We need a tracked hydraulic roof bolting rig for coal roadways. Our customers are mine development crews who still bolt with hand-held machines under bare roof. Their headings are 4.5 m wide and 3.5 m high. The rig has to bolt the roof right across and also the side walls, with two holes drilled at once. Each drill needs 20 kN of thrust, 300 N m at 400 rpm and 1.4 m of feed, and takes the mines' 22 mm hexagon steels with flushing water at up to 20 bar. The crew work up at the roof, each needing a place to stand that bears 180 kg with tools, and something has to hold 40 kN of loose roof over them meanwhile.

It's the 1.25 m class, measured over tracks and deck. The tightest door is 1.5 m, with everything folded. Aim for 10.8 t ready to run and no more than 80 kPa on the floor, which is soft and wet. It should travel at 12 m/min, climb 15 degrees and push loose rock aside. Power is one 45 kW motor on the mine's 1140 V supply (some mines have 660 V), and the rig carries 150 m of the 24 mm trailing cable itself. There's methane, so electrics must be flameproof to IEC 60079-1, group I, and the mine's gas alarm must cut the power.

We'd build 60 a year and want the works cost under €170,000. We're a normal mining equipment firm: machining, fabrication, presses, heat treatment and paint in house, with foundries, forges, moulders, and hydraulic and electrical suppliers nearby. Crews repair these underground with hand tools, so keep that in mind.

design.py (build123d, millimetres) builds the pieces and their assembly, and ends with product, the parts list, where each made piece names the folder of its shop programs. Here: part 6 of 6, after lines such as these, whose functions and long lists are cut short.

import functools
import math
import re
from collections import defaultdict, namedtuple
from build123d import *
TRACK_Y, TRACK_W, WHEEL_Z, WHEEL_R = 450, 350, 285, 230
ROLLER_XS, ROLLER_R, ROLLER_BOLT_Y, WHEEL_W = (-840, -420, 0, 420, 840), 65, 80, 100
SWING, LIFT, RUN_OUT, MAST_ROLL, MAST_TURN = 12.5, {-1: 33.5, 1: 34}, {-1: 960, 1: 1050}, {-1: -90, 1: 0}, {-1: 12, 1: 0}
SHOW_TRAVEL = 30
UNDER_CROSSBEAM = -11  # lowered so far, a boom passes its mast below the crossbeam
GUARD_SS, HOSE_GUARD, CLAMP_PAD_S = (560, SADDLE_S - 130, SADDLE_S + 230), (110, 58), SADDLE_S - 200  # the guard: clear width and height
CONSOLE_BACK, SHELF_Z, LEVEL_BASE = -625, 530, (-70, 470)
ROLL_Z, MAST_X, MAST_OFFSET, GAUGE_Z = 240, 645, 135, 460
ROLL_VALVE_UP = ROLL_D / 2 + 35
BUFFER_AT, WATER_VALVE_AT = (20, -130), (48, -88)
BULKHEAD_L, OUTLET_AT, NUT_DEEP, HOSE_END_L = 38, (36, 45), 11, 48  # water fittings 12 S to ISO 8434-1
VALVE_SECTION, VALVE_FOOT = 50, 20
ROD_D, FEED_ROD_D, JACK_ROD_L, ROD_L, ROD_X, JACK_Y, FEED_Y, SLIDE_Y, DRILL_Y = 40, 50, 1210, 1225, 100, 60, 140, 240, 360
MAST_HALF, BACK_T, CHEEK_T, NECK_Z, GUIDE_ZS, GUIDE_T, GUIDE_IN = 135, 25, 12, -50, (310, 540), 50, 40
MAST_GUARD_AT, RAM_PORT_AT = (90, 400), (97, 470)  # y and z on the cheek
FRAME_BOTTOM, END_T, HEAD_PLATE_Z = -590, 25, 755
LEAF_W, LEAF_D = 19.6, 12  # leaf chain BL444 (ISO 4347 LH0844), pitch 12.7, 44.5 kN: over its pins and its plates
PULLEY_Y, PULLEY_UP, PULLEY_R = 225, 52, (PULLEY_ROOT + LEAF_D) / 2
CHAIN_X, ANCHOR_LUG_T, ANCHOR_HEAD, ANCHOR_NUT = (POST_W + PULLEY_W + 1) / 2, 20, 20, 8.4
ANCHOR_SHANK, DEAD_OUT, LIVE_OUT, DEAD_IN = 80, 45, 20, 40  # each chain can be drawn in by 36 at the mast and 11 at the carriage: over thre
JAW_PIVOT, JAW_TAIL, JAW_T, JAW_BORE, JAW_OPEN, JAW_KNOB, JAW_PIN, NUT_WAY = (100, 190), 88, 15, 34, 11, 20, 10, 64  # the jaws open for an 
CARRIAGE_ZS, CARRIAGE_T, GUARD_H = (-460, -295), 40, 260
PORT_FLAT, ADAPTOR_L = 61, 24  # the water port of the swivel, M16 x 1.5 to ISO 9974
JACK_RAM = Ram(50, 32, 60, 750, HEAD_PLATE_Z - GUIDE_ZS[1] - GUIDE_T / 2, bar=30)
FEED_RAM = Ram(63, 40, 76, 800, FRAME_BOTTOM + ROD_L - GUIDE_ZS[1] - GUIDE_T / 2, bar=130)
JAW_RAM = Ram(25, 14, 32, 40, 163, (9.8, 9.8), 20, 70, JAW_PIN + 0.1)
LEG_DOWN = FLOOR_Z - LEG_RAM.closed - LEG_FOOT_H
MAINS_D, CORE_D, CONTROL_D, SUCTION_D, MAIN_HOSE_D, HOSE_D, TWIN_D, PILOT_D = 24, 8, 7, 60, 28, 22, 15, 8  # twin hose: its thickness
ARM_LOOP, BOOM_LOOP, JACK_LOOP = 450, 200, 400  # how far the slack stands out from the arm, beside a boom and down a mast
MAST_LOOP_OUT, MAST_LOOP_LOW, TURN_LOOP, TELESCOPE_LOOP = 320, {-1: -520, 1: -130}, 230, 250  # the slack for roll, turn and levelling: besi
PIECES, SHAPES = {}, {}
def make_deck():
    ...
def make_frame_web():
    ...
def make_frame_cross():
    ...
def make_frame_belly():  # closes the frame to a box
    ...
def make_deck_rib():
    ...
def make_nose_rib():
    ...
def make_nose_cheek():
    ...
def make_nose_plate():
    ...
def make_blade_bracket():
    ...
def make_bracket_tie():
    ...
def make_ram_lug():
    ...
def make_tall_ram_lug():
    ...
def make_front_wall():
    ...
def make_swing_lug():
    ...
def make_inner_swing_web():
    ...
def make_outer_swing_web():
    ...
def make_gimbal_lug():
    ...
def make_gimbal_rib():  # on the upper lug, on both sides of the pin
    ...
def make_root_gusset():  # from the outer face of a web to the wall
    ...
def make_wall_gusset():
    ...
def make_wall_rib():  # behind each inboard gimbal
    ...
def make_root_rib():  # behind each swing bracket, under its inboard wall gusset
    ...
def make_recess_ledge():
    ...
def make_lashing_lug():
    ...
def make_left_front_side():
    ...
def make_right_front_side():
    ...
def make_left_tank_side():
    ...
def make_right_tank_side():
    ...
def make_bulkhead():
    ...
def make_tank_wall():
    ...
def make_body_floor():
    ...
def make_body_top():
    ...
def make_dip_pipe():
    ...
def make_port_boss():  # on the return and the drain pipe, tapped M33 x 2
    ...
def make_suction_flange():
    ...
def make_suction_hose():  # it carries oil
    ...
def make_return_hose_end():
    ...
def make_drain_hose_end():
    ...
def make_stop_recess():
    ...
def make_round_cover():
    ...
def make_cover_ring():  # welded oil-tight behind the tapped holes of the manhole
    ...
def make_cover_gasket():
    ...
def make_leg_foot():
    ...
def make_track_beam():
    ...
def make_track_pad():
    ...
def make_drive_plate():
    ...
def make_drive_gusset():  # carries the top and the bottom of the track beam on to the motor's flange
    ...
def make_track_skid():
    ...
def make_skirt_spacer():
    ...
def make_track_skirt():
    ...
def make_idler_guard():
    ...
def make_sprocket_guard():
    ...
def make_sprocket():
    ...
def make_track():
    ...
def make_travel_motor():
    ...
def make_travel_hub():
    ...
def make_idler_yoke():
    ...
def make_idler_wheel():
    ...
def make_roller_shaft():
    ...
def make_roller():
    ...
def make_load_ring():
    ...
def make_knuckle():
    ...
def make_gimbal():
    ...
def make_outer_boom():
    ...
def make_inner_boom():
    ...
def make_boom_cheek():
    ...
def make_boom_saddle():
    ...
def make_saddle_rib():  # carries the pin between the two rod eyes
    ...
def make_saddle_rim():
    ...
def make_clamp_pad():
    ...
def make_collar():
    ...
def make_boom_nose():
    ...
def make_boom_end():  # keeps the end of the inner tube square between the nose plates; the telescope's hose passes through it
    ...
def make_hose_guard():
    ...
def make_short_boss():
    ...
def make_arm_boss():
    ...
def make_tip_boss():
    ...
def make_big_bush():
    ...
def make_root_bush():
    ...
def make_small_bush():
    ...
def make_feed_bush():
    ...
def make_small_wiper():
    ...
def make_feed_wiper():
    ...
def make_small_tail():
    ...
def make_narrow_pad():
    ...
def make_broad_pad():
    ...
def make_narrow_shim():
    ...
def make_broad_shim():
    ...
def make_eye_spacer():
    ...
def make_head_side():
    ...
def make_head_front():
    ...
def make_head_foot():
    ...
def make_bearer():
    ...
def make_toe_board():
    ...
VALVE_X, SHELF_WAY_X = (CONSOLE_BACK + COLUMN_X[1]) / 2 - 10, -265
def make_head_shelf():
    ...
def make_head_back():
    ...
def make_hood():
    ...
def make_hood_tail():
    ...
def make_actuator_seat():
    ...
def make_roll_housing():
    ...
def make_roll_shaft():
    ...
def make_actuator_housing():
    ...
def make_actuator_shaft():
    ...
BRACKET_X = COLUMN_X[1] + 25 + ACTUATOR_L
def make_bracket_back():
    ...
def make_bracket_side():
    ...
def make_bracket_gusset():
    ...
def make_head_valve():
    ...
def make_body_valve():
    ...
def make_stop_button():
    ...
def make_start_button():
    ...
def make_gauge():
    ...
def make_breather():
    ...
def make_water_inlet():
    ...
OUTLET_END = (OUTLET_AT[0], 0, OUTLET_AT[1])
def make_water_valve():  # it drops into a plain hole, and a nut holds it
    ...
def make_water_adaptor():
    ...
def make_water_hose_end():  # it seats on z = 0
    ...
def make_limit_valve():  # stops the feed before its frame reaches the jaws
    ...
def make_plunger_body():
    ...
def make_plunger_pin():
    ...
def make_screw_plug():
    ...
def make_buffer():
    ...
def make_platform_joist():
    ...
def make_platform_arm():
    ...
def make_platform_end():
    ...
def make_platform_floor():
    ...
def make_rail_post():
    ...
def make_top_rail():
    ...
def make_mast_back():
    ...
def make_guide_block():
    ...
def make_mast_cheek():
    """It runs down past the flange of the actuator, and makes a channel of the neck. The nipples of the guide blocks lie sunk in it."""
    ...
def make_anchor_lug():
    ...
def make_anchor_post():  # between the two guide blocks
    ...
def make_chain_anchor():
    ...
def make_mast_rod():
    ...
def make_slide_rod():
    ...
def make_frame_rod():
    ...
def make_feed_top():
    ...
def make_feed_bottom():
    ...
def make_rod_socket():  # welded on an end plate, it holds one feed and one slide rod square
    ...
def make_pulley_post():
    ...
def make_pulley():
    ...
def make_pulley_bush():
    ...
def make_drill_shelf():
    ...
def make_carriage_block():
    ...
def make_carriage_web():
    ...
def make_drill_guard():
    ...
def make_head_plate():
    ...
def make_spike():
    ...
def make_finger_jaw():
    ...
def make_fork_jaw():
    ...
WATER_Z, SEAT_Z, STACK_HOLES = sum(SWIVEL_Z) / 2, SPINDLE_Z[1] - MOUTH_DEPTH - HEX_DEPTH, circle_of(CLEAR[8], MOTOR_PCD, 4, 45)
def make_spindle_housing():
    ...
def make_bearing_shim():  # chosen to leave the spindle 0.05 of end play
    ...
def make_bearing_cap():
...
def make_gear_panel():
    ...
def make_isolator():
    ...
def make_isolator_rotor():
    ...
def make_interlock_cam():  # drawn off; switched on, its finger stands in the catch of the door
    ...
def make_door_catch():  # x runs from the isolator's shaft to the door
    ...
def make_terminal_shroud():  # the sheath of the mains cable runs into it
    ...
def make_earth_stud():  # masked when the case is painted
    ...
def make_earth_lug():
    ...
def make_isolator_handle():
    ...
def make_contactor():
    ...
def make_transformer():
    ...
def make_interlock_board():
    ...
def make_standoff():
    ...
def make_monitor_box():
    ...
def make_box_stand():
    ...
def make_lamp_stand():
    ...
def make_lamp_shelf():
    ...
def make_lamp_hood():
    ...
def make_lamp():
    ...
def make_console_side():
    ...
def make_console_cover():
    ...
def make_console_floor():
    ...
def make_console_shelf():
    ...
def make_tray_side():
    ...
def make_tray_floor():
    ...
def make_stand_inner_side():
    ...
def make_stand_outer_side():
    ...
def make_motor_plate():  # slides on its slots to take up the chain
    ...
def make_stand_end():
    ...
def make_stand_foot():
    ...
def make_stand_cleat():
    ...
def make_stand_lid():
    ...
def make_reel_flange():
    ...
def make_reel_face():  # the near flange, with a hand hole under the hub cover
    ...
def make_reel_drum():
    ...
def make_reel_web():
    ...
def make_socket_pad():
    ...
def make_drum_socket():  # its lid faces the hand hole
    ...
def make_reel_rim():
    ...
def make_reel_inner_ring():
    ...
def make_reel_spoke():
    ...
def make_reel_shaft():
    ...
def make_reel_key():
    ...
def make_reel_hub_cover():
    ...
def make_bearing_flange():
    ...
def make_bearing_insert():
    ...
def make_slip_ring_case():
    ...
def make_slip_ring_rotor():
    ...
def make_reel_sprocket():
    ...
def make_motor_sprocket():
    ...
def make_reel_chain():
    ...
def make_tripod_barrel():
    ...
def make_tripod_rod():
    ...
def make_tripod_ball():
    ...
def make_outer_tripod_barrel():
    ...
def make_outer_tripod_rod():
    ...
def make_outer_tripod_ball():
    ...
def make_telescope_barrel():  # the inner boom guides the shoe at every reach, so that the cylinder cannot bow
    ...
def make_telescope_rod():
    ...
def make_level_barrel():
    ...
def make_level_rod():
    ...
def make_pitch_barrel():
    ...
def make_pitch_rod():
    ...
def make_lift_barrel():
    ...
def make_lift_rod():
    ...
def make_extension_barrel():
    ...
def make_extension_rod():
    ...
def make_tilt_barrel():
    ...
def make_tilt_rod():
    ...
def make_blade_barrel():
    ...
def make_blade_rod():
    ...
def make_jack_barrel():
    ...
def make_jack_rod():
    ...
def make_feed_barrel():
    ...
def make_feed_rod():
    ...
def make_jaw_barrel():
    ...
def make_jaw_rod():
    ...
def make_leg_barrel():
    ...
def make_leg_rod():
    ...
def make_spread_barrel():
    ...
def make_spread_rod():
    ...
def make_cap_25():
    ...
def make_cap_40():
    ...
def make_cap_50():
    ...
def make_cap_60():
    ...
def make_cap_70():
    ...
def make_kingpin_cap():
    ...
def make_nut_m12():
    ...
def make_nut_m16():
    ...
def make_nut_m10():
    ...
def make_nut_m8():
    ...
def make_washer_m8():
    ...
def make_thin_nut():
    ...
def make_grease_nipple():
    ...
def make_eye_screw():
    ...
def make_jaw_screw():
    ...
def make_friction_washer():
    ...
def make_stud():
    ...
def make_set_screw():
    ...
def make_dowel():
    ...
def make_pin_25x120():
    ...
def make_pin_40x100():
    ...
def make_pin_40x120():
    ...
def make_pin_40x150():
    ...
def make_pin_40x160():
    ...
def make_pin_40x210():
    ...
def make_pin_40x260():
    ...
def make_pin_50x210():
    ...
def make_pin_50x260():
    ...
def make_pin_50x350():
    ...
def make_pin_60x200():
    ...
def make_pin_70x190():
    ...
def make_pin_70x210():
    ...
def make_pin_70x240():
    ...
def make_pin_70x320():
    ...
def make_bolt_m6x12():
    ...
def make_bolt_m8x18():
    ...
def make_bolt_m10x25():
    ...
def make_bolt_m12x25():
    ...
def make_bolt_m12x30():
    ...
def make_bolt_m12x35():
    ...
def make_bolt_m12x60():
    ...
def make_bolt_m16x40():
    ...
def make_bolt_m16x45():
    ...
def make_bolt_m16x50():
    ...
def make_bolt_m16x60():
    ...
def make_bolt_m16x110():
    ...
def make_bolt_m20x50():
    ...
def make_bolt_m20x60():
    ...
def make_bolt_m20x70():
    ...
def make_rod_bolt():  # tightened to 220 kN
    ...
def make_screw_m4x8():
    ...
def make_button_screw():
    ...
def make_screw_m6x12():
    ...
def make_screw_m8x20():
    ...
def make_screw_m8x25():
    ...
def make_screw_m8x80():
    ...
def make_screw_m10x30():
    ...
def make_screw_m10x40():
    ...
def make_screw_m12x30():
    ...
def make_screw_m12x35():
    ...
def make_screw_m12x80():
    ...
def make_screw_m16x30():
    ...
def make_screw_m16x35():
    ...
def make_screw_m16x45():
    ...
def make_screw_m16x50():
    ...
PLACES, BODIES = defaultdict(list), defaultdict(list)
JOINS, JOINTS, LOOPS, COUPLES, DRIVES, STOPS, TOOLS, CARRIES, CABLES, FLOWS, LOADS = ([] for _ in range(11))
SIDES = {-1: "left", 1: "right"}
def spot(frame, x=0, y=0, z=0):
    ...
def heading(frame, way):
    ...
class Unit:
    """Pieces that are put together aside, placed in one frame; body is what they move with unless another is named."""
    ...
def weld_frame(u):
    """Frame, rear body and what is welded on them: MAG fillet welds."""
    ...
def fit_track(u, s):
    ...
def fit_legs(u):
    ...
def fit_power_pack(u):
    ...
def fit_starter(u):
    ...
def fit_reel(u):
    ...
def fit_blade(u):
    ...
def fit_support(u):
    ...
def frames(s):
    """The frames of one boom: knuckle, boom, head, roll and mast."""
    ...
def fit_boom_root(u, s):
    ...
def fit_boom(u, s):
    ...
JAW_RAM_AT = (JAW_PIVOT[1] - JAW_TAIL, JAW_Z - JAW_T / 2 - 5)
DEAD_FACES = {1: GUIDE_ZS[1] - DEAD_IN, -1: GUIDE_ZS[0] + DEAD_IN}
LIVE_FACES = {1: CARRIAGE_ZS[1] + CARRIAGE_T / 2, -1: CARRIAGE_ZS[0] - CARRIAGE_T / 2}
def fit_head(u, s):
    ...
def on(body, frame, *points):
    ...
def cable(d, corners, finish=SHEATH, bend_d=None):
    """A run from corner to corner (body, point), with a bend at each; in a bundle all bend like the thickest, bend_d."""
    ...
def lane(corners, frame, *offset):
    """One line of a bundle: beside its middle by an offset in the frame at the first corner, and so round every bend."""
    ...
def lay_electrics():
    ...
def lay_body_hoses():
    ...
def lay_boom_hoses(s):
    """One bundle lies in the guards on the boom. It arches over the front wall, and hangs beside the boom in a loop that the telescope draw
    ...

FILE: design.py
def lay_mast_hoses(s):
    """One bundle hangs in a loop from the head valve to the guard on the mast, long enough for every roll and turn; beyond it, loops serve the carriage and the head plate."""
    n = SIDES[s]
    _, _, head, roll, mast = frames(s)
    at_head, bracket = lambda *points: on(f"{n} head", head, *points), lambda *points: on(f"{n} bracket", roll, *points)
    at = lambda body, *points: on(f"{n} {body}", mast, *((-s * x, y, z) for x, y, z in points))
    valve_end, (guard_y, guard_z), cheek = VALVE_X + 5 * VALVE_SECTION + 28, MAST_GUARD_AT, MAST_HALF + CHEEK_T
    leave = lambda y: at_head((valve_end, y, SHELF_Z + 35), (170, y, SHELF_Z + 35))
    cable(TWIN_D, leave(15 * s) + at_head((250, 15 * s, ROLL_Z + ROLL_VALVE_UP)))
    cable(TWIN_D, leave(-15 * s) + at_head((280, -s * TURN_LOOP, 480)) + bracket((BRACKET_X - 30, -60, 150), (MAST_X + 104, -s * 20, 140), (MAST_X + 104, -s * 20, 35)))
    middle, inner, outer = cheek + HOSE_GUARD[1] / 2, cheek + 14, cheek + 42
    bow = {-1: [(170, -MAST_LOOP_OUT - 130, SHELF_Z + 130)], 1: [(240, MAST_LOOP_OUT, ROLL_Z + MAST_LOOP_LOW[1]), (240, MAST_LOOP_OUT, SHELF_Z + 120)]}[s]
    bundle = at("mast", (middle, guard_y, guard_z), (middle, guard_y, MAST_LOOP_LOW[s])) + at_head(*bow, (190, 0, SHELF_Z + 120), (valve_end, 0, SHELF_Z + 120))
    run = lambda x, y: lane(bundle, mast, -s * (x - middle), y - guard_y, 0)[:0:-1]
    port_y, port_z = RAM_PORT_AT
    for y, barrel in ((port_y - 9, (21, JACK_Y + 21)), (port_y + 9, (27, FEED_Y - 27))):
        cable(TWIN_D, run(inner, y) + at("mast", (inner, y, port_z), (60, y, port_z), (*barrel, port_z)))
    low, turn = CARRIAGE_ZS[0], guard_z + 110
    for k in (0, 1):
        y, far, z = 129 - 29 * k, 310 + 29 * k, low - 126 - 29 * k
        cable(MAIN_HOSE_D, run(outer, y) + at("mast", (outer, y, turn + 30 * k), (outer, far, turn + 30 * k)) + at("carriage", (outer, far, z), (24, DRILL_Y - 50, z)))
    x, y, z = Vector(*WATER_VALVE_AT, SHELF_Z) + OUTLET_END
    outlet, z = at_head((x + HOSE_END_L, y, z), (x + HOSE_END_L + 50, y, z)), low + CARRIAGE_T / 2 + WATER_Z
    swivel = at("carriage", (outer, DRILL_Y, z), (PORT_FLAT + ADAPTOR_L + HOSE_END_L, DRILL_Y, z))
    cable(TWIN_D, outlet + run(outer, 76)[2:] + at("mast", (outer, 76, turn + 56), (outer, DRILL_Y, turn + 56)) + swivel)
    ends = [(inner, FEED_Y, 731), (60, FEED_Y, 731), (15, FEED_Y, 738)], [(inner, JAW_RAM_AT[0], 690), (50, JAW_RAM_AT[0], 690), (50, JAW_RAM_AT[0], JAW_RAM_AT[1] - JAW_RAM.tube / 2)]
    for k, end in zip((0, 14), ends):  # to the limit valve and to the cylinder of the jaws
        slack = at("mast", (inner, 62 - k, turn + k), (inner, 200 + k, turn + k), (inner, 200 + k, turn + k - JACK_LOOP), (inner, 284 - k, turn + k - JACK_LOOP))
        cable(PILOT_D, run(inner, 62 - k) + slack + at("head plate", (inner, 284 - k, end[0][2]), *end))
    for x in (-CHAIN_X, CHAIN_X):
        for way, z in ((1, FRAME_BOTTOM + ROD_L - PULLEY_UP), (-1, FRAME_BOTTOM + PULLEY_UP)):
            link = lambda body, y, z, heads: [f"{n} {body}", spot(mast, x, PULLEY_Y + y, z), heading(mast, heads)]
            crown = link("feed frame", 0, z + way * PULLEY_R, "+y")
            dead = [link("mast", -PULLEY_R, DEAD_FACES[way] + way * (DEAD_OUT + ANCHOR_HEAD), (0, 0, way)), link("feed frame", -PULLEY_R, z, (0, 0, way)), crown]
            live = [crown, link("feed frame", PULLEY_R, z, (0, 0, -way)), link("carriage", PULLEY_R, LIVE_FACES[way] + way * (LIVE_OUT + ANCHOR_HEAD), (0, 0, -way))]
            CABLES.extend({"d": LEAF_D, "finish": "blackened steel", "through": strand} for strand in (dead, live))


def put_together():
    machine = Unit("machine", Location(), "frame")
    weld_frame(machine)
    fit_legs(machine)
    fit_power_pack(machine)
    fit_starter(machine)
    fit_reel(machine)
    for s in SIDES:
        fit_boom_root(machine, s)
    for s in SIDES:
        fit_track(machine, s)
    fit_blade(machine)
    fit_support(machine)
    for s in SIDES:
        fit_boom(machine, s)
        fit_head(machine, s)
        lay_boom_hoses(s)
        lay_mast_hoses(s)
    lay_electrics()
    lay_body_hoses()
    return machine.steps


def tree(joints, known=("frame",)):
    """The joints from the frame outward."""
    ready = [j for j in joints if j["on"] in known]
    return ready + tree([j for j in joints if j not in ready], [j["moves"] for j in ready]) if ready else []


def both(**moves):
    return {f"{n} {axis}": value for n in SIDES.values() for axis, value in moves.items()}


if __name__ == "__main__":
    order = put_together()
    standing = {j["name"]: 0 for j in JOINTS if re.search("platform|roll|turn", j["name"])}
    travel = both(track=SHOW_TRAVEL, **{f"track roller {k + 1}": round(SHOW_TRAVEL * WHEEL_R / ROLLER_R) for k in range(len(ROLLER_XS))})
    assembly = Compound(children=[
        *[place * make_deck() for place in PLACES["Deck"]],  # Deck
        *[place * make_frame_web() for place in PLACES["Frame web"]],  # Frame web
        *[place * make_frame_cross() for place in PLACES["Frame cross"]],  # Frame cross
        *[place * make_frame_belly() for place in PLACES["Frame belly"]],  # Frame belly
        *[place * make_deck_rib() for place in PLACES["Deck rib"]],  # Deck rib
        *[place * make_nose_rib() for place in PLACES["Nose rib"]],  # Nose rib
        *[place * make_nose_cheek() for place in PLACES["Nose cheek"]],  # Nose cheek
        *[place * make_nose_plate() for place in PLACES["Nose plate"]],  # Nose plate
        *[place * make_blade_bracket() for place in PLACES["Blade bracket"]],  # Blade bracket
        *[place * make_bracket_tie() for place in PLACES["Bracket tie"]],  # Bracket tie
        *[place * make_ram_lug() for place in PLACES["Ram lug"]],  # Ram lug
        *[place * make_tall_ram_lug() for place in PLACES["Tall ram lug"]],  # Tall ram lug
        *[place * make_front_wall() for place in PLACES["Front wall"]],  # Front wall
        *[place * make_swing_lug() for place in PLACES["Swing lug"]],  # Swing lug
        *[place * make_inner_swing_web() for place in PLACES["Inner swing web"]],  # Inner swing web
        *[place * make_outer_swing_web() for place in PLACES["Outer swing web"]],  # Outer swing web
        *[place * make_gimbal_lug() for place in PLACES["Gimbal lug"]],  # Gimbal lug
        *[place * make_gimbal_rib() for place in PLACES["Gimbal rib"]],  # Gimbal rib
        *[place * make_root_gusset() for place in PLACES["Root gusset"]],  # Root gusset
        *[place * make_wall_gusset() for place in PLACES["Wall gusset"]],  # Wall gusset
        *[place * make_wall_rib() for place in PLACES["Wall rib"]],  # Wall rib
        *[place * make_root_rib() for place in PLACES["Root rib"]],  # Root rib
        *[place * make_recess_ledge() for place in PLACES["Recess ledge"]],  # Recess ledge
        *[place * make_lashing_lug() for place in PLACES["Lashing lug"]],  # Lashing lug
        *[place * make_left_front_side() for place in PLACES["Left front side"]],  # Left front side
        *[place * make_right_front_side() for place in PLACES["Right front side"]],  # Right front side
        *[place * make_left_tank_side() for place in PLACES["Left tank side"]],  # Left tank side
        *[place * make_right_tank_side() for place in PLACES["Right tank side"]],  # Right tank side
        *[place * make_bulkhead() for place in PLACES["Bulkhead"]],  # Bulkhead
        *[place * make_tank_wall() for place in PLACES["Tank wall"]],  # Tank wall
        *[place * make_body_floor() for place in PLACES["Body floor"]],  # Body floor
        *[place * make_body_top() for place in PLACES["Body top"]],  # Body top
        *[place * make_dip_pipe() for place in PLACES["Dip pipe"]],  # Dip pipe
        *[place * make_port_boss() for place in PLACES["Port boss"]],  # Port boss
        *[place * make_suction_flange() for place in PLACES["Suction flange"]],  # Suction flange
        *[place * make_suction_hose() for place in PLACES["Suction hose"]],  # Suction hose
        *[place * make_return_hose_end() for place in PLACES["Return hose end"]],  # Return hose end
        *[place * make_drain_hose_end() for place in PLACES["Drain hose end"]],  # Drain hose end
        *[place * make_stop_recess() for place in PLACES["Stop recess"]],  # Stop recess
        *[place * make_round_cover() for place in PLACES["Round cover"]],  # Round cover
        *[place * make_cover_ring() for place in PLACES["Cover ring"]],  # Cover ring
        *[place * make_cover_gasket() for place in PLACES["Cover gasket"]],  # Cover gasket
        *[place * make_leg_foot() for place in PLACES["Leg foot"]],  # Leg foot
        *[place * make_track_beam() for place in PLACES["Track beam"]],  # Track beam
        *[place * make_track_pad() for place in PLACES["Track pad"]],  # Track pad
        *[place * make_drive_plate() for place in PLACES["Drive plate"]],  # Drive plate
        *[place * make_drive_gusset() for place in PLACES["Drive gusset"]],  # Drive gusset
        *[place * make_track_skid() for place in PLACES["Track skid"]],  # Track skid
        *[place * make_skirt_spacer() for place in PLACES["Skirt spacer"]],  # Skirt spacer
        *[place * make_track_skirt() for place in PLACES["Track skirt"]],  # Track skirt
        *[place * make_idler_guard() for place in PLACES["Idler guard"]],  # Idler guard
        *[place * make_sprocket_guard() for place in PLACES["Sprocket guard"]],  # Sprocket guard
        *[place * make_sprocket() for place in PLACES["Sprocket"]],  # Sprocket
        *[place * make_track() for place in PLACES["Track"]],  # Track
        *[place * make_travel_motor() for place in PLACES["Travel motor"]],  # Travel motor
        *[place * make_travel_hub() for place in PLACES["Travel hub"]],  # Travel hub
        *[place * make_idler_yoke() for place in PLACES["Idler yoke"]],  # Idler yoke
        *[place * make_idler_wheel() for place in PLACES["Idler wheel"]],  # Idler wheel
        *[place * make_roller_shaft() for place in PLACES["Roller shaft"]],  # Roller shaft
        *[place * make_roller() for place in PLACES["Roller"]],  # Roller
        *[place * make_load_ring() for place in PLACES["Load ring"]],  # Load ring
        *[place * make_knuckle() for place in PLACES["Knuckle"]],  # Knuckle
        *[place * make_gimbal() for place in PLACES["Gimbal"]],  # Gimbal
        *[place * make_outer_boom() for place in PLACES["Outer boom"]],  # Outer boom
        *[place * make_inner_boom() for place in PLACES["Inner boom"]],  # Inner boom
        *[place * make_boom_cheek() for place in PLACES["Boom cheek"]],  # Boom cheek
        *[place * make_boom_saddle() for place in PLACES["Boom saddle"]],  # Boom saddle
        *[place * make_saddle_rib() for place in PLACES["Saddle rib"]],  # Saddle rib
        *[place * make_saddle_rim() for place in PLACES["Saddle rim"]],  # Saddle rim
        *[place * make_clamp_pad() for place in PLACES["Clamp pad"]],  # Clamp pad
        *[place * make_collar() for place in PLACES["Collar"]],  # Collar
        *[place * make_boom_nose() for place in PLACES["Boom nose"]],  # Boom nose
        *[place * make_boom_end() for place in PLACES["Boom end"]],  # Boom end
        *[place * make_hose_guard() for place in PLACES["Hose guard"]],  # Hose guard
        *[place * make_short_boss() for place in PLACES["Short boss"]],  # Short boss
        *[place * make_arm_boss() for place in PLACES["Arm boss"]],  # Arm boss
        *[place * make_tip_boss() for place in PLACES["Tip boss"]],  # Tip boss
        *[place * make_big_bush() for place in PLACES["Big bush"]],  # Big bush
        *[place * make_root_bush() for place in PLACES["Root bush"]],  # Root bush
        *[place * make_small_bush() for place in PLACES["Small bush"]],  # Small bush
        *[place * make_feed_bush() for place in PLACES["Feed bush"]],  # Feed bush
        *[place * make_small_wiper() for place in PLACES["Small wiper"]],  # Small wiper
        *[place * make_feed_wiper() for place in PLACES["Feed wiper"]],  # Feed wiper
        *[place * make_small_tail() for place in PLACES["Small tail"]],  # Small tail
        *[place * make_narrow_pad() for place in PLACES["Narrow pad"]],  # Narrow pad
        *[place * make_broad_pad() for place in PLACES["Broad pad"]],  # Broad pad
        *[place * make_narrow_shim() for place in PLACES["Narrow shim"]],  # Narrow shim
        *[place * make_broad_shim() for place in PLACES["Broad shim"]],  # Broad shim
        *[place * make_eye_spacer() for place in PLACES["Eye spacer"]],  # Eye spacer
        *[place * make_head_side() for place in PLACES["Head side"]],  # Head side
        *[place * make_head_front() for place in PLACES["Head front"]],  # Head front
        *[place * make_head_foot() for place in PLACES["Head foot"]],  # Head foot
        *[place * make_bearer() for place in PLACES["Bearer"]],  # Bearer
        *[place * make_toe_board() for place in PLACES["Toe board"]],  # Toe board
        *[place * make_head_shelf() for place in PLACES["Head shelf"]],  # Head shelf
        *[place * make_head_back() for place in PLACES["Head back"]],  # Head back
        *[place * make_hood() for place in PLACES["Hood"]],  # Hood
        *[place * make_hood_tail() for place in PLACES["Hood tail"]],  # Hood tail
        *[place * make_actuator_seat() for place in PLACES["Actuator seat"]],  # Actuator seat
        *[place * make_roll_housing() for place in PLACES["Roll housing"]],  # Roll housing
        *[place * make_roll_shaft() for place in PLACES["Roll shaft"]],  # Roll shaft
        *[place * make_actuator_housing() for place in PLACES["Actuator housing"]],  # Actuator housing
        *[place * make_actuator_shaft() for place in PLACES["Actuator shaft"]],  # Actuator shaft
        *[place * make_bracket_back() for place in PLACES["Bracket back"]],  # Bracket back
        *[place * make_bracket_side() for place in PLACES["Bracket side"]],  # Bracket side
        *[place * make_bracket_gusset() for place in PLACES["Bracket gusset"]],  # Bracket gusset
        *[place * make_head_valve() for place in PLACES["Head valve"]],  # Head valve
        *[place * make_body_valve() for place in PLACES["Body valve"]],  # Body valve
        *[place * make_stop_button() for place in PLACES["Stop button"]],  # Stop button
        *[place * make_start_button() for place in PLACES["Start button"]],  # Start button
        *[place * make_gauge() for place in PLACES["Gauge"]],  # Gauge
        *[place * make_breather() for place in PLACES["Breather"]],  # Breather
        *[place * make_water_inlet() for place in PLACES["Water inlet"]],  # Water inlet
        *[place * make_water_valve() for place in PLACES["Water valve"]],  # Water valve
        *[place * make_water_adaptor() for place in PLACES["Water adaptor"]],  # Water adaptor
        *[place * make_water_hose_end() for place in PLACES["Water hose end"]],  # Water hose end
        *[place * make_limit_valve() for place in PLACES["Limit valve"]],  # Limit valve
        *[place * make_plunger_body() for place in PLACES["Plunger body"]],  # Plunger body
        *[place * make_plunger_pin() for place in PLACES["Plunger pin"]],  # Plunger pin
        *[place * make_screw_plug() for place in PLACES["Screw plug"]],  # Screw plug
        *[place * make_buffer() for place in PLACES["Buffer"]],  # Buffer
        *[place * make_platform_joist() for place in PLACES["Platform joist"]],  # Platform joist
        *[place * make_platform_arm() for place in PLACES["Platform arm"]],  # Platform arm
        *[place * make_platform_end() for place in PLACES["Platform end"]],  # Platform end
        *[place * make_platform_floor() for place in PLACES["Platform floor"]],  # Platform floor
        *[place * make_rail_post() for place in PLACES["Rail post"]],  # Rail post
        *[place * make_top_rail() for place in PLACES["Top rail"]],  # Top rail
        *[place * make_mast_back() for place in PLACES["Mast back"]],  # Mast back
        *[place * make_guide_block() for place in PLACES["Guide block"]],  # Guide block
        *[place * make_mast_cheek() for place in PLACES["Mast cheek"]],  # Mast cheek
        *[place * make_anchor_lug() for place in PLACES["Anchor lug"]],  # Anchor lug
        *[place * make_anchor_post() for place in PLACES["Anchor post"]],  # Anchor post
        *[place * make_chain_anchor() for place in PLACES["Chain anchor"]],  # Chain anchor
        *[place * make_mast_rod() for place in PLACES["Mast rod"]],  # Mast rod
        *[place * make_slide_rod() for place in PLACES["Slide rod"]],  # Slide rod
        *[place * make_frame_rod() for place in PLACES["Frame rod"]],  # Frame rod
        *[place * make_feed_top() for place in PLACES["Feed top"]],  # Feed top
        *[place * make_feed_bottom() for place in PLACES["Feed bottom"]],  # Feed bottom
        *[place * make_rod_socket() for place in PLACES["Rod socket"]],  # Rod socket
        *[place * make_pulley_post() for place in PLACES["Pulley post"]],  # Pulley post
        *[place * make_pulley() for place in PLACES["Pulley"]],  # Pulley
        *[place * make_pulley_bush() for place in PLACES["Pulley bush"]],  # Pulley bush
        *[place * make_drill_shelf() for place in PLACES["Drill shelf"]],  # Drill shelf
        *[place * make_carriage_block() for place in PLACES["Carriage block"]],  # Carriage block
        *[place * make_carriage_web() for place in PLACES["Carriage web"]],  # Carriage web
        *[place * make_drill_guard() for place in PLACES["Drill guard"]],  # Drill guard
        *[place * make_head_plate() for place in PLACES["Head plate"]],  # Head plate
        *[place * make_spike() for place in PLACES["Spike"]],  # Spike
        *[place * make_finger_jaw() for place in PLACES["Finger jaw"]],  # Finger jaw
        *[place * make_fork_jaw() for place in PLACES["Fork jaw"]],  # Fork jaw
        *[place * make_spindle_housing() for place in PLACES["Spindle housing"]],  # Spindle housing
        *[place * make_bearing_shim() for place in PLACES["Bearing shim"]],  # Bearing shim
        *[place * make_bearing_cap() for place in PLACES["Bearing cap"]],  # Bearing cap
        *[place * make_water_swivel() for place in PLACES["Water swivel"]],  # Water swivel
        *[place * make_swivel_cap() for place in PLACES["Swivel cap"]],  # Swivel cap
        *[place * make_spindle() for place in PLACES["Spindle"]],  # Spindle
        *[place * make_steel_seat() for place in PLACES["Steel seat"]],  # Steel seat
        *[place * make_seat_ring() for place in PLACES["Seat ring"]],  # Seat ring
        *[place * make_detent_body() for place in PLACES["Detent body"]],  # Detent body
        *[place * make_detent_ball() for place in PLACES["Detent ball"]],  # Detent ball
        *[place * make_orbital_motor() for place in PLACES["Orbital motor"]],  # Orbital motor
        *[place * make_orbital_shaft() for place in PLACES["Orbital shaft"]],  # Orbital shaft
        *[place * make_bearing_cup() for place in PLACES["Bearing cup"]],  # Bearing cup
        *[place * make_bearing_cone() for place in PLACES["Bearing cone"]],  # Bearing cone
        *[place * make_shaft_seal() for place in PLACES["Shaft seal"]],  # Shaft seal
        *[place * make_water_seal() for place in PLACES["Water seal"]],  # Water seal
        *[place * make_drill_steel() for place in PLACES["Drill steel"]],  # Drill steel
        *[place * make_outer_arm() for place in PLACES["Outer arm"]],  # Outer arm
        *[place * make_arm_collar() for place in PLACES["Arm collar"]],  # Arm collar
        *[place * make_middle_tail() for place in PLACES["Middle tail"]],  # Middle tail
        *[place * make_middle_arm() for place in PLACES["Middle arm"]],  # Middle arm
        *[place * make_inner_arm() for place in PLACES["Inner arm"]],  # Inner arm
        *[place * make_pitch_lug() for place in PLACES["Pitch lug"]],  # Pitch lug
        *[place * make_arm_foot_plate() for place in PLACES["Arm foot plate"]],  # Arm foot plate
        *[place * make_arm_foot_lug() for place in PLACES["Arm foot lug"]],  # Arm foot lug
        *[place * make_arm_top_plate() for place in PLACES["Arm top plate"]],  # Arm top plate
        *[place * make_arm_top_lug() for place in PLACES["Arm top lug"]],  # Arm top lug
        *[place * make_plain_pin() for place in PLACES["Plain pin"]],  # Plain pin
        *[place * make_cross_cheek() for place in PLACES["Cross cheek"]],  # Cross cheek
        *[place * make_rocker_web() for place in PLACES["Rocker web"]],  # Rocker web
        *[place * make_rocker_boss() for place in PLACES["Rocker boss"]],  # Rocker boss
        *[place * make_rocker_lug() for place in PLACES["Rocker lug"]],  # Rocker lug
        *[place * make_buffer_shelf() for place in PLACES["Buffer shelf"]],  # Buffer shelf
        *[place * make_rocker_buffer() for place in PLACES["Rocker buffer"]],  # Rocker buffer
        *[place * make_cross_saddle() for place in PLACES["Cross saddle"]],  # Cross saddle
        *[place * make_cross_sleeve() for place in PLACES["Cross sleeve"]],  # Cross sleeve
        *[place * make_sleeve_foot() for place in PLACES["Sleeve foot"]],  # Sleeve foot
        *[place * make_sleeve_cap() for place in PLACES["Sleeve cap"]],  # Sleeve cap
        *[place * make_sleeve_end() for place in PLACES["Sleeve end"]],  # Sleeve end
        *[place * make_spreader() for place in PLACES["Spreader"]],  # Spreader
        *[place * make_spreader_tail() for place in PLACES["Spreader tail"]],  # Spreader tail
        *[place * make_bar_inner_side() for place in PLACES["Bar inner side"]],  # Bar inner side
        *[place * make_bar_outer_side() for place in PLACES["Bar outer side"]],  # Bar outer side
        *[place * make_bar_top() for place in PLACES["Bar top"]],  # Bar top
        *[place * make_bar_bottom() for place in PLACES["Bar bottom"]],  # Bar bottom
        *[place * make_blade() for place in PLACES["Blade"]],  # Blade
        *[place * make_blade_rib() for place in PLACES["Blade rib"]],  # Blade rib
        *[place * make_blade_arm() for place in PLACES["Blade arm"]],  # Blade arm
        *[place * make_blade_arm_cover() for place in PLACES["Blade arm cover"]],  # Blade arm cover
        *[place * make_main_motor() for place in PLACES["Main motor"]],  # Main motor
        *[place * make_motor_rotor() for place in PLACES["Motor rotor"]],  # Motor rotor
        *[place * make_coupling() for place in PLACES["Coupling"]],  # Coupling
        *[place * make_bell_housing() for place in PLACES["Bell housing"]],  # Bell housing
        *[place * make_pump() for place in PLACES["Pump"]],  # Pump
        *[place * make_pump_shaft() for place in PLACES["Pump shaft"]],  # Pump shaft
        *[place * make_motor_rail() for place in PLACES["Motor rail"]],  # Motor rail
        *[place * make_filter() for place in PLACES["Filter"]],  # Filter
        *[place * make_cooler() for place in PLACES["Cooler"]],  # Cooler
        *[place * make_starter_skid() for place in PLACES["Starter skid"]],  # Starter skid
        *[place * make_starter_side() for place in PLACES["Starter side"]],  # Starter side
        *[place * make_control_side() for place in PLACES["Control side"]],  # Control side
        *[place * make_handle_bush() for place in PLACES["Handle bush"]],  # Handle bush
        *[place * make_isolator_pad() for place in PLACES["Isolator pad"]],  # Isolator pad
        *[place * make_hinge_lug() for place in PLACES["Hinge lug"]],  # Hinge lug
        *[place * make_starter_floor() for place in PLACES["Starter floor"]],  # Starter floor
        *[place * make_starter_roof() for place in PLACES["Starter roof"]],  # Starter roof
        *[place * make_starter_back() for place in PLACES["Starter back"]],  # Starter back
        *[place * make_chamber_front() for place in PLACES["Chamber front"]],  # Chamber front
        *[place * make_door_flange() for place in PLACES["Door flange"]],  # Door flange
        *[place * make_starter_door() for place in PLACES["Starter door"]],  # Starter door
        *[place * make_door_panel() for place in PLACES["Door panel"]],  # Door panel
        *[place * make_door_rib() for place in PLACES["Door rib"]],  # Door rib
        *[place * make_lid_flange() for place in PLACES["Lid flange"]],  # Lid flange
        *[place * make_starter_lid() for place in PLACES["Starter lid"]],  # Starter lid
        *[place * make_gland() for place in PLACES["Gland"]],  # Gland
        *[place * make_mains_gland() for place in PLACES["Mains gland"]],  # Mains gland
        *[place * make_control_gland() for place in PLACES["Control gland"]],  # Control gland
        *[place * make_gear_panel() for place in PLACES["Gear panel"]],  # Gear panel
        *[place * make_isolator() for place in PLACES["Isolator"]],  # Isolator
        *[place * make_isolator_rotor() for place in PLACES["Isolator rotor"]],  # Isolator rotor
        *[place * make_interlock_cam() for place in PLACES["Interlock cam"]],  # Interlock cam
        *[place * make_door_catch() for place in PLACES["Door catch"]],  # Door catch
        *[place * make_terminal_shroud() for place in PLACES["Terminal shroud"]],  # Terminal shroud
        *[place * make_earth_stud() for place in PLACES["Earth stud"]],  # Earth stud
        *[place * make_earth_lug() for place in PLACES["Earth lug"]],  # Earth lug
        *[place * make_isolator_handle() for place in PLACES["Isolator handle"]],  # Isolator handle
        *[place * make_contactor() for place in PLACES["Contactor"]],  # Contactor
        *[place * make_transformer() for place in PLACES["Transformer"]],  # Transformer
        *[place * make_interlock_board() for place in PLACES["Interlock board"]],  # Interlock board
        *[place * make_standoff() for place in PLACES["Standoff"]],  # Standoff
        *[place * make_monitor_box() for place in PLACES["Monitor box"]],  # Monitor box
        *[place * make_box_stand() for place in PLACES["Box stand"]],  # Box stand
        *[place * make_lamp_stand() for place in PLACES["Lamp stand"]],  # Lamp stand
        *[place * make_lamp_shelf() for place in PLACES["Lamp shelf"]],  # Lamp shelf
        *[place * make_lamp_hood() for place in PLACES["Lamp hood"]],  # Lamp hood
        *[place * make_lamp() for place in PLACES["Lamp"]],  # Lamp
        *[place * make_console_side() for place in PLACES["Console side"]],  # Console side
        *[place * make_console_cover() for place in PLACES["Console cover"]],  # Console cover
        *[place * make_console_floor() for place in PLACES["Console floor"]],  # Console floor
        *[place * make_console_shelf() for place in PLACES["Console shelf"]],  # Console shelf
        *[place * make_tray_side() for place in PLACES["Tray side"]],  # Tray side
        *[place * make_tray_floor() for place in PLACES["Tray floor"]],  # Tray floor
        *[place * make_stand_inner_side() for place in PLACES["Stand inner side"]],  # Stand inner side
        *[place * make_stand_outer_side() for place in PLACES["Stand outer side"]],  # Stand outer side
        *[place * make_motor_plate() for place in PLACES["Motor plate"]],  # Motor plate
        *[place * make_stand_end() for place in PLACES["Stand end"]],  # Stand end
        *[place * make_stand_foot() for place in PLACES["Stand foot"]],  # Stand foot
        *[place * make_stand_cleat() for place in PLACES["Stand cleat"]],  # Stand cleat
        *[place * make_stand_lid() for place in PLACES["Stand lid"]],  # Stand lid
        *[place * make_reel_flange() for place in PLACES["Reel flange"]],  # Reel flange
        *[place * make_reel_face() for place in PLACES["Reel face"]],  # Reel face
        *[place * make_reel_drum() for place in PLACES["Reel drum"]],  # Reel drum
        *[place * make_reel_web() for place in PLACES["Reel web"]],  # Reel web
        *[place * make_socket_pad() for place in PLACES["Socket pad"]],  # Socket pad
        *[place * make_drum_socket() for place in PLACES["Drum socket"]],  # Drum socket
        *[place * make_reel_rim() for place in PLACES["Reel rim"]],  # Reel rim
        *[place * make_reel_inner_ring() for place in PLACES["Reel inner ring"]],  # Reel inner ring
        *[place * make_reel_spoke() for place in PLACES["Reel spoke"]],  # Reel spoke
        *[place * make_reel_shaft() for place in PLACES["Reel shaft"]],  # Reel shaft
        *[place * make_reel_key() for place in PLACES["Reel key"]],  # Reel key

        *[place * make_reel_hub_cover() for place in PLACES["Reel hub cover"]],  # Reel hub cover
        *[place * make_bearing_flange() for place in PLACES["Bearing flange"]],  # Bearing flange
        *[place * make_bearing_insert() for place in PLACES["Bearing insert"]],  # Bearing insert
        *[place * make_slip_ring_case() for place in PLACES["Slip ring case"]],  # Slip ring case
        *[place * make_slip_ring_rotor() for place in PLACES["Slip ring rotor"]],  # Slip ring rotor
        *[place * make_reel_sprocket() for place in PLACES["Reel sprocket"]],  # Reel sprocket
        *[place * make_motor_sprocket() for place in PLACES["Motor sprocket"]],  # Motor sprocket
        *[place * make_reel_chain() for place in PLACES["Reel chain"]],  # Reel chain
        *[place * make_tripod_barrel() for place in PLACES["Tripod barrel"]],  # Tripod barrel
        *[place * make_tripod_rod() for place in PLACES["Tripod rod"]],  # Tripod rod
        *[place * make_tripod_ball() for place in PLACES["Tripod ball"]],  # Tripod ball
        *[place * make_outer_tripod_barrel() for place in PLACES["Outer tripod barrel"]],  # Outer tripod barrel
        *[place * make_outer_tripod_rod() for place in PLACES["Outer tripod rod"]],  # Outer tripod rod
        *[place * make_outer_tripod_ball() for place in PLACES["Outer tripod ball"]],  # Outer tripod ball
        *[place * make_telescope_barrel() for place in PLACES["Telescope barrel"]],  # Telescope barrel
        *[place * make_telescope_rod() for place in PLACES["Telescope rod"]],  # Telescope rod
        *[place * make_level_barrel() for place in PLACES["Level barrel"]],  # Level barrel
        *[place * make_level_rod() for place in PLACES["Level rod"]],  # Level rod
        *[place * make_pitch_barrel() for place in PLACES["Pitch barrel"]],  # Pitch barrel
        *[place * make_pitch_rod() for place in PLACES["Pitch rod"]],  # Pitch rod
        *[place * make_lift_barrel() for place in PLACES["Lift barrel"]],  # Lift barrel
        *[place * make_lift_rod() for place in PLACES["Lift rod"]],  # Lift rod
        *[place * make_extension_barrel() for place in PLACES["Extension barrel"]],  # Extension barrel
        *[place * make_extension_rod() for place in PLACES["Extension rod"]],  # Extension rod
        *[place * make_tilt_barrel() for place in PLACES["Tilt barrel"]],  # Tilt barrel
        *[place * make_tilt_rod() for place in PLACES["Tilt rod"]],  # Tilt rod
        *[place * make_blade_barrel() for place in PLACES["Blade barrel"]],  # Blade barrel
        *[place * make_blade_rod() for place in PLACES["Blade rod"]],  # Blade rod
        *[place * make_jack_barrel() for place in PLACES["Jack barrel"]],  # Jack barrel
        *[place * make_jack_rod() for place in PLACES["Jack rod"]],  # Jack rod
        *[place * make_feed_barrel() for place in PLACES["Feed barrel"]],  # Feed barrel
        *[place * make_feed_rod() for place in PLACES["Feed rod"]],  # Feed rod
        *[place * make_jaw_barrel() for place in PLACES["Jaw barrel"]],  # Jaw barrel
        *[place * make_jaw_rod() for place in PLACES["Jaw rod"]],  # Jaw rod
        *[place * make_leg_barrel() for place in PLACES["Leg barrel"]],  # Leg barrel
        *[place * make_leg_rod() for place in PLACES["Leg rod"]],  # Leg rod
        *[place * make_spread_barrel() for place in PLACES["Spread barrel"]],  # Spread barrel
        *[place * make_spread_rod() for place in PLACES["Spread rod"]],  # Spread rod
        *[place * make_cap_25() for place in PLACES["Cap 25"]],  # Cap 25
        *[place * make_cap_40() for place in PLACES["Cap 40"]],  # Cap 40
        *[place * make_cap_50() for place in PLACES["Cap 50"]],  # Cap 50
        *[place * make_cap_60() for place in PLACES["Cap 60"]],  # Cap 60
        *[place * make_cap_70() for place in PLACES["Cap 70"]],  # Cap 70
        *[place * make_kingpin_cap() for place in PLACES["Kingpin cap"]],  # Kingpin cap
        *[place * make_nut_m12() for place in PLACES["Nut M12"]],  # Nut M12
        *[place * make_nut_m16() for place in PLACES["Nut M16"]],  # Nut M16
        *[place * make_nut_m10() for place in PLACES["Nut M10"]],  # Nut M10
        *[place * make_nut_m8() for place in PLACES["Nut M8"]],  # Nut M8
        *[place * make_washer_m8() for place in PLACES["Washer M8"]],  # Washer M8
        *[place * make_thin_nut() for place in PLACES["Thin nut"]],  # Thin nut
        *[place * make_grease_nipple() for place in PLACES["Grease nipple"]],  # Grease nipple
        *[place * make_eye_screw() for place in PLACES["Eye screw"]],  # Eye screw
        *[place * make_jaw_screw() for place in PLACES["Jaw screw"]],  # Jaw screw
        *[place * make_friction_washer() for place in PLACES["Friction washer"]],  # Friction washer
        *[place * make_stud() for place in PLACES["Stud"]],  # Stud
        *[place * make_set_screw() for place in PLACES["Set screw"]],  # Set screw
        *[place * make_dowel() for place in PLACES["Dowel"]],  # Dowel
        *[place * make_pin_25x120() for place in PLACES["Pin 25x120"]],  # Pin 25x120
        *[place * make_pin_40x100() for place in PLACES["Pin 40x100"]],  # Pin 40x100
        *[place * make_pin_40x120() for place in PLACES["Pin 40x120"]],  # Pin 40x120
        *[place * make_pin_40x150() for place in PLACES["Pin 40x150"]],  # Pin 40x150
        *[place * make_pin_40x160() for place in PLACES["Pin 40x160"]],  # Pin 40x160
        *[place * make_pin_40x210() for place in PLACES["Pin 40x210"]],  # Pin 40x210
        *[place * make_pin_40x260() for place in PLACES["Pin 40x260"]],  # Pin 40x260
        *[place * make_pin_50x210() for place in PLACES["Pin 50x210"]],  # Pin 50x210
        *[place * make_pin_50x260() for place in PLACES["Pin 50x260"]],  # Pin 50x260
        *[place * make_pin_50x350() for place in PLACES["Pin 50x350"]],  # Pin 50x350
        *[place * make_pin_60x200() for place in PLACES["Pin 60x200"]],  # Pin 60x200
        *[place * make_pin_70x190() for place in PLACES["Pin 70x190"]],  # Pin 70x190
        *[place * make_pin_70x210() for place in PLACES["Pin 70x210"]],  # Pin 70x210
        *[place * make_pin_70x240() for place in PLACES["Pin 70x240"]],  # Pin 70x240
        *[place * make_pin_70x320() for place in PLACES["Pin 70x320"]],  # Pin 70x320
        *[place * make_bolt_m6x12() for place in PLACES["Bolt M6x12"]],  # Bolt M6x12
        *[place * make_bolt_m8x18() for place in PLACES["Bolt M8x18"]],  # Bolt M8x18
        *[place * make_bolt_m10x25() for place in PLACES["Bolt M10x25"]],  # Bolt M10x25
        *[place * make_bolt_m12x25() for place in PLACES["Bolt M12x25"]],  # Bolt M12x25
        *[place * make_bolt_m12x30() for place in PLACES["Bolt M12x30"]],  # Bolt M12x30
        *[place * make_bolt_m12x35() for place in PLACES["Bolt M12x35"]],  # Bolt M12x35
        *[place * make_bolt_m12x60() for place in PLACES["Bolt M12x60"]],  # Bolt M12x60
        *[place * make_bolt_m16x40() for place in PLACES["Bolt M16x40"]],  # Bolt M16x40
        *[place * make_bolt_m16x45() for place in PLACES["Bolt M16x45"]],  # Bolt M16x45
        *[place * make_bolt_m16x50() for place in PLACES["Bolt M16x50"]],  # Bolt M16x50
        *[place * make_bolt_m16x60() for place in PLACES["Bolt M16x60"]],  # Bolt M16x60
        *[place * make_bolt_m16x110() for place in PLACES["Bolt M16x110"]],  # Bolt M16x110
        *[place * make_bolt_m20x50() for place in PLACES["Bolt M20x50"]],  # Bolt M20x50
        *[place * make_bolt_m20x60() for place in PLACES["Bolt M20x60"]],  # Bolt M20x60
        *[place * make_bolt_m20x70() for place in PLACES["Bolt M20x70"]],  # Bolt M20x70
        *[place * make_rod_bolt() for place in PLACES["Rod bolt"]],  # Rod bolt
        *[place * make_screw_m4x8() for place in PLACES["Screw M4x8"]],  # Screw M4x8
        *[place * make_button_screw() for place in PLACES["Button screw"]],  # Button screw
        *[place * make_screw_m6x12() for place in PLACES["Screw M6x12"]],  # Screw M6x12
        *[place * make_screw_m8x20() for place in PLACES["Screw M8x20"]],  # Screw M8x20
        *[place * make_screw_m8x25() for place in PLACES["Screw M8x25"]],  # Screw M8x25
        *[place * make_screw_m8x80() for place in PLACES["Screw M8x80"]],  # Screw M8x80
        *[place * make_screw_m10x30() for place in PLACES["Screw M10x30"]],  # Screw M10x30
        *[place * make_screw_m10x40() for place in PLACES["Screw M10x40"]],  # Screw M10x40
        *[place * make_screw_m12x30() for place in PLACES["Screw M12x30"]],  # Screw M12x30
        *[place * make_screw_m12x35() for place in PLACES["Screw M12x35"]],  # Screw M12x35
        *[place * make_screw_m12x80() for place in PLACES["Screw M12x80"]],  # Screw M12x80
        *[place * make_screw_m16x30() for place in PLACES["Screw M16x30"]],  # Screw M16x30
        *[place * make_screw_m16x35() for place in PLACES["Screw M16x35"]],  # Screw M16x35
        *[place * make_screw_m16x45() for place in PLACES["Screw M16x45"]],  # Screw M16x45
        *[place * make_screw_m16x50() for place in PLACES["Screw M16x50"]],  # Screw M16x50
    ])
    product = {
        "name": "Twin-boom crawler roof bolter",
        "yearly": 60,

        "pieces": PIECES,
        "bodies": dict(BODIES),
        "joins": JOINS,
        "joints": tree(JOINTS),
        "stops": STOPS,
        "loops": LOOPS,
        "couples": COUPLES,
        "drives": DRIVES,
        "tools": TOOLS,
        "carries": CARRIES,
        # 1140 V, three phases and earth, 28 A (49 A at 660 V): drum socket and its terminal chamber, gland, the sheathed tail of the slip ring in the hollow shaft, slip ring, mains cable,
        #   isolator 80 A (its line terminals shrouded, its cam locking the door while it is on), vacuum contactor 80 A with overload relay, motor cable, 45 kW motor.
        #   The earth cores of mains and motor cable meet on the stud inside the case; a second stud stands outside.
        # 24 V DC, 4 A, from the control transformer to the interlock board (J1, fused 3.15 A). Cables lead to
        #   J2: four stop buttons in series, two on the body and one on each head; J3, four cores: the methane unit's contact and its supply, 0.4 A;
        #   J4: the contactor's coil, 0.6 A; J5: lamp, 0.8 A; J6: start button. The start button draws relay K1 in, which then holds itself
        #   and feeds J4 only while J2 and J3 stay closed: after a stop, a gas trip or a power cut the motor waits for the start button.
        # Oil, 210 bar, 190 L/min at most: tank, pump, filter, four valve banks, cooler, tank. One twin hose leads from each valve section.
        #   A load-sense line leads from each bank to the shuttle valves on the filter, and one from there to the pump, whose case drains to the tank.
        #   Upper body valve: spreads, pitch, lift (110 bar), tilt, extension (175 bar). Lower body valve: legs, tracks and their brakes, blade, reel.
        #   Each head valve: both tripod cylinders, telescope (170 bar), levelling, roll, turn, jack (30 bar), feed (130 bar), jaws (70 bar) and spindle (two hoses).
        #   The limit valve under each head plate vents the feed's load signal when the feed frame comes up to it.
        # Water, 20 bar: inlet, cooler, a ball valve on each head, swivels, hollow drill steels. Four leaf chains BL444 on each mast double the feed.
        "cables": CABLES,
        "order": order,
        "show": [
            {"move": {**standing, **both(leg=LEG_DOWN, jack=JACK_RAM.stroke, feed=FEED_RAM.stroke, spindle=720), "pump": 720, "support lift": 80, "support extension": 80}, "seconds": 2.5, "steady": True},
            {"move": both(feed=0, jack=0, leg=0, jaws=JAW_OPEN), "seconds": 1.5},
            {"move": {**both(lift=UNDER_CROSSBEAM, level=UNDER_CROSSBEAM, telescope=-250, swing=2, spread=-60, jaws=0), **travel, "reel": 15, "blade": -8, "left roll": 90, "left turn": -MAST_TURN[-1],
                      "support pitch": 2, "support tilt": 2}, "seconds": 1},
        ],
        "spec": {"grams": 10_800_000, "volts": 1140, "watts": 45000, "flows": FLOWS, "loads": LOADS},
    }
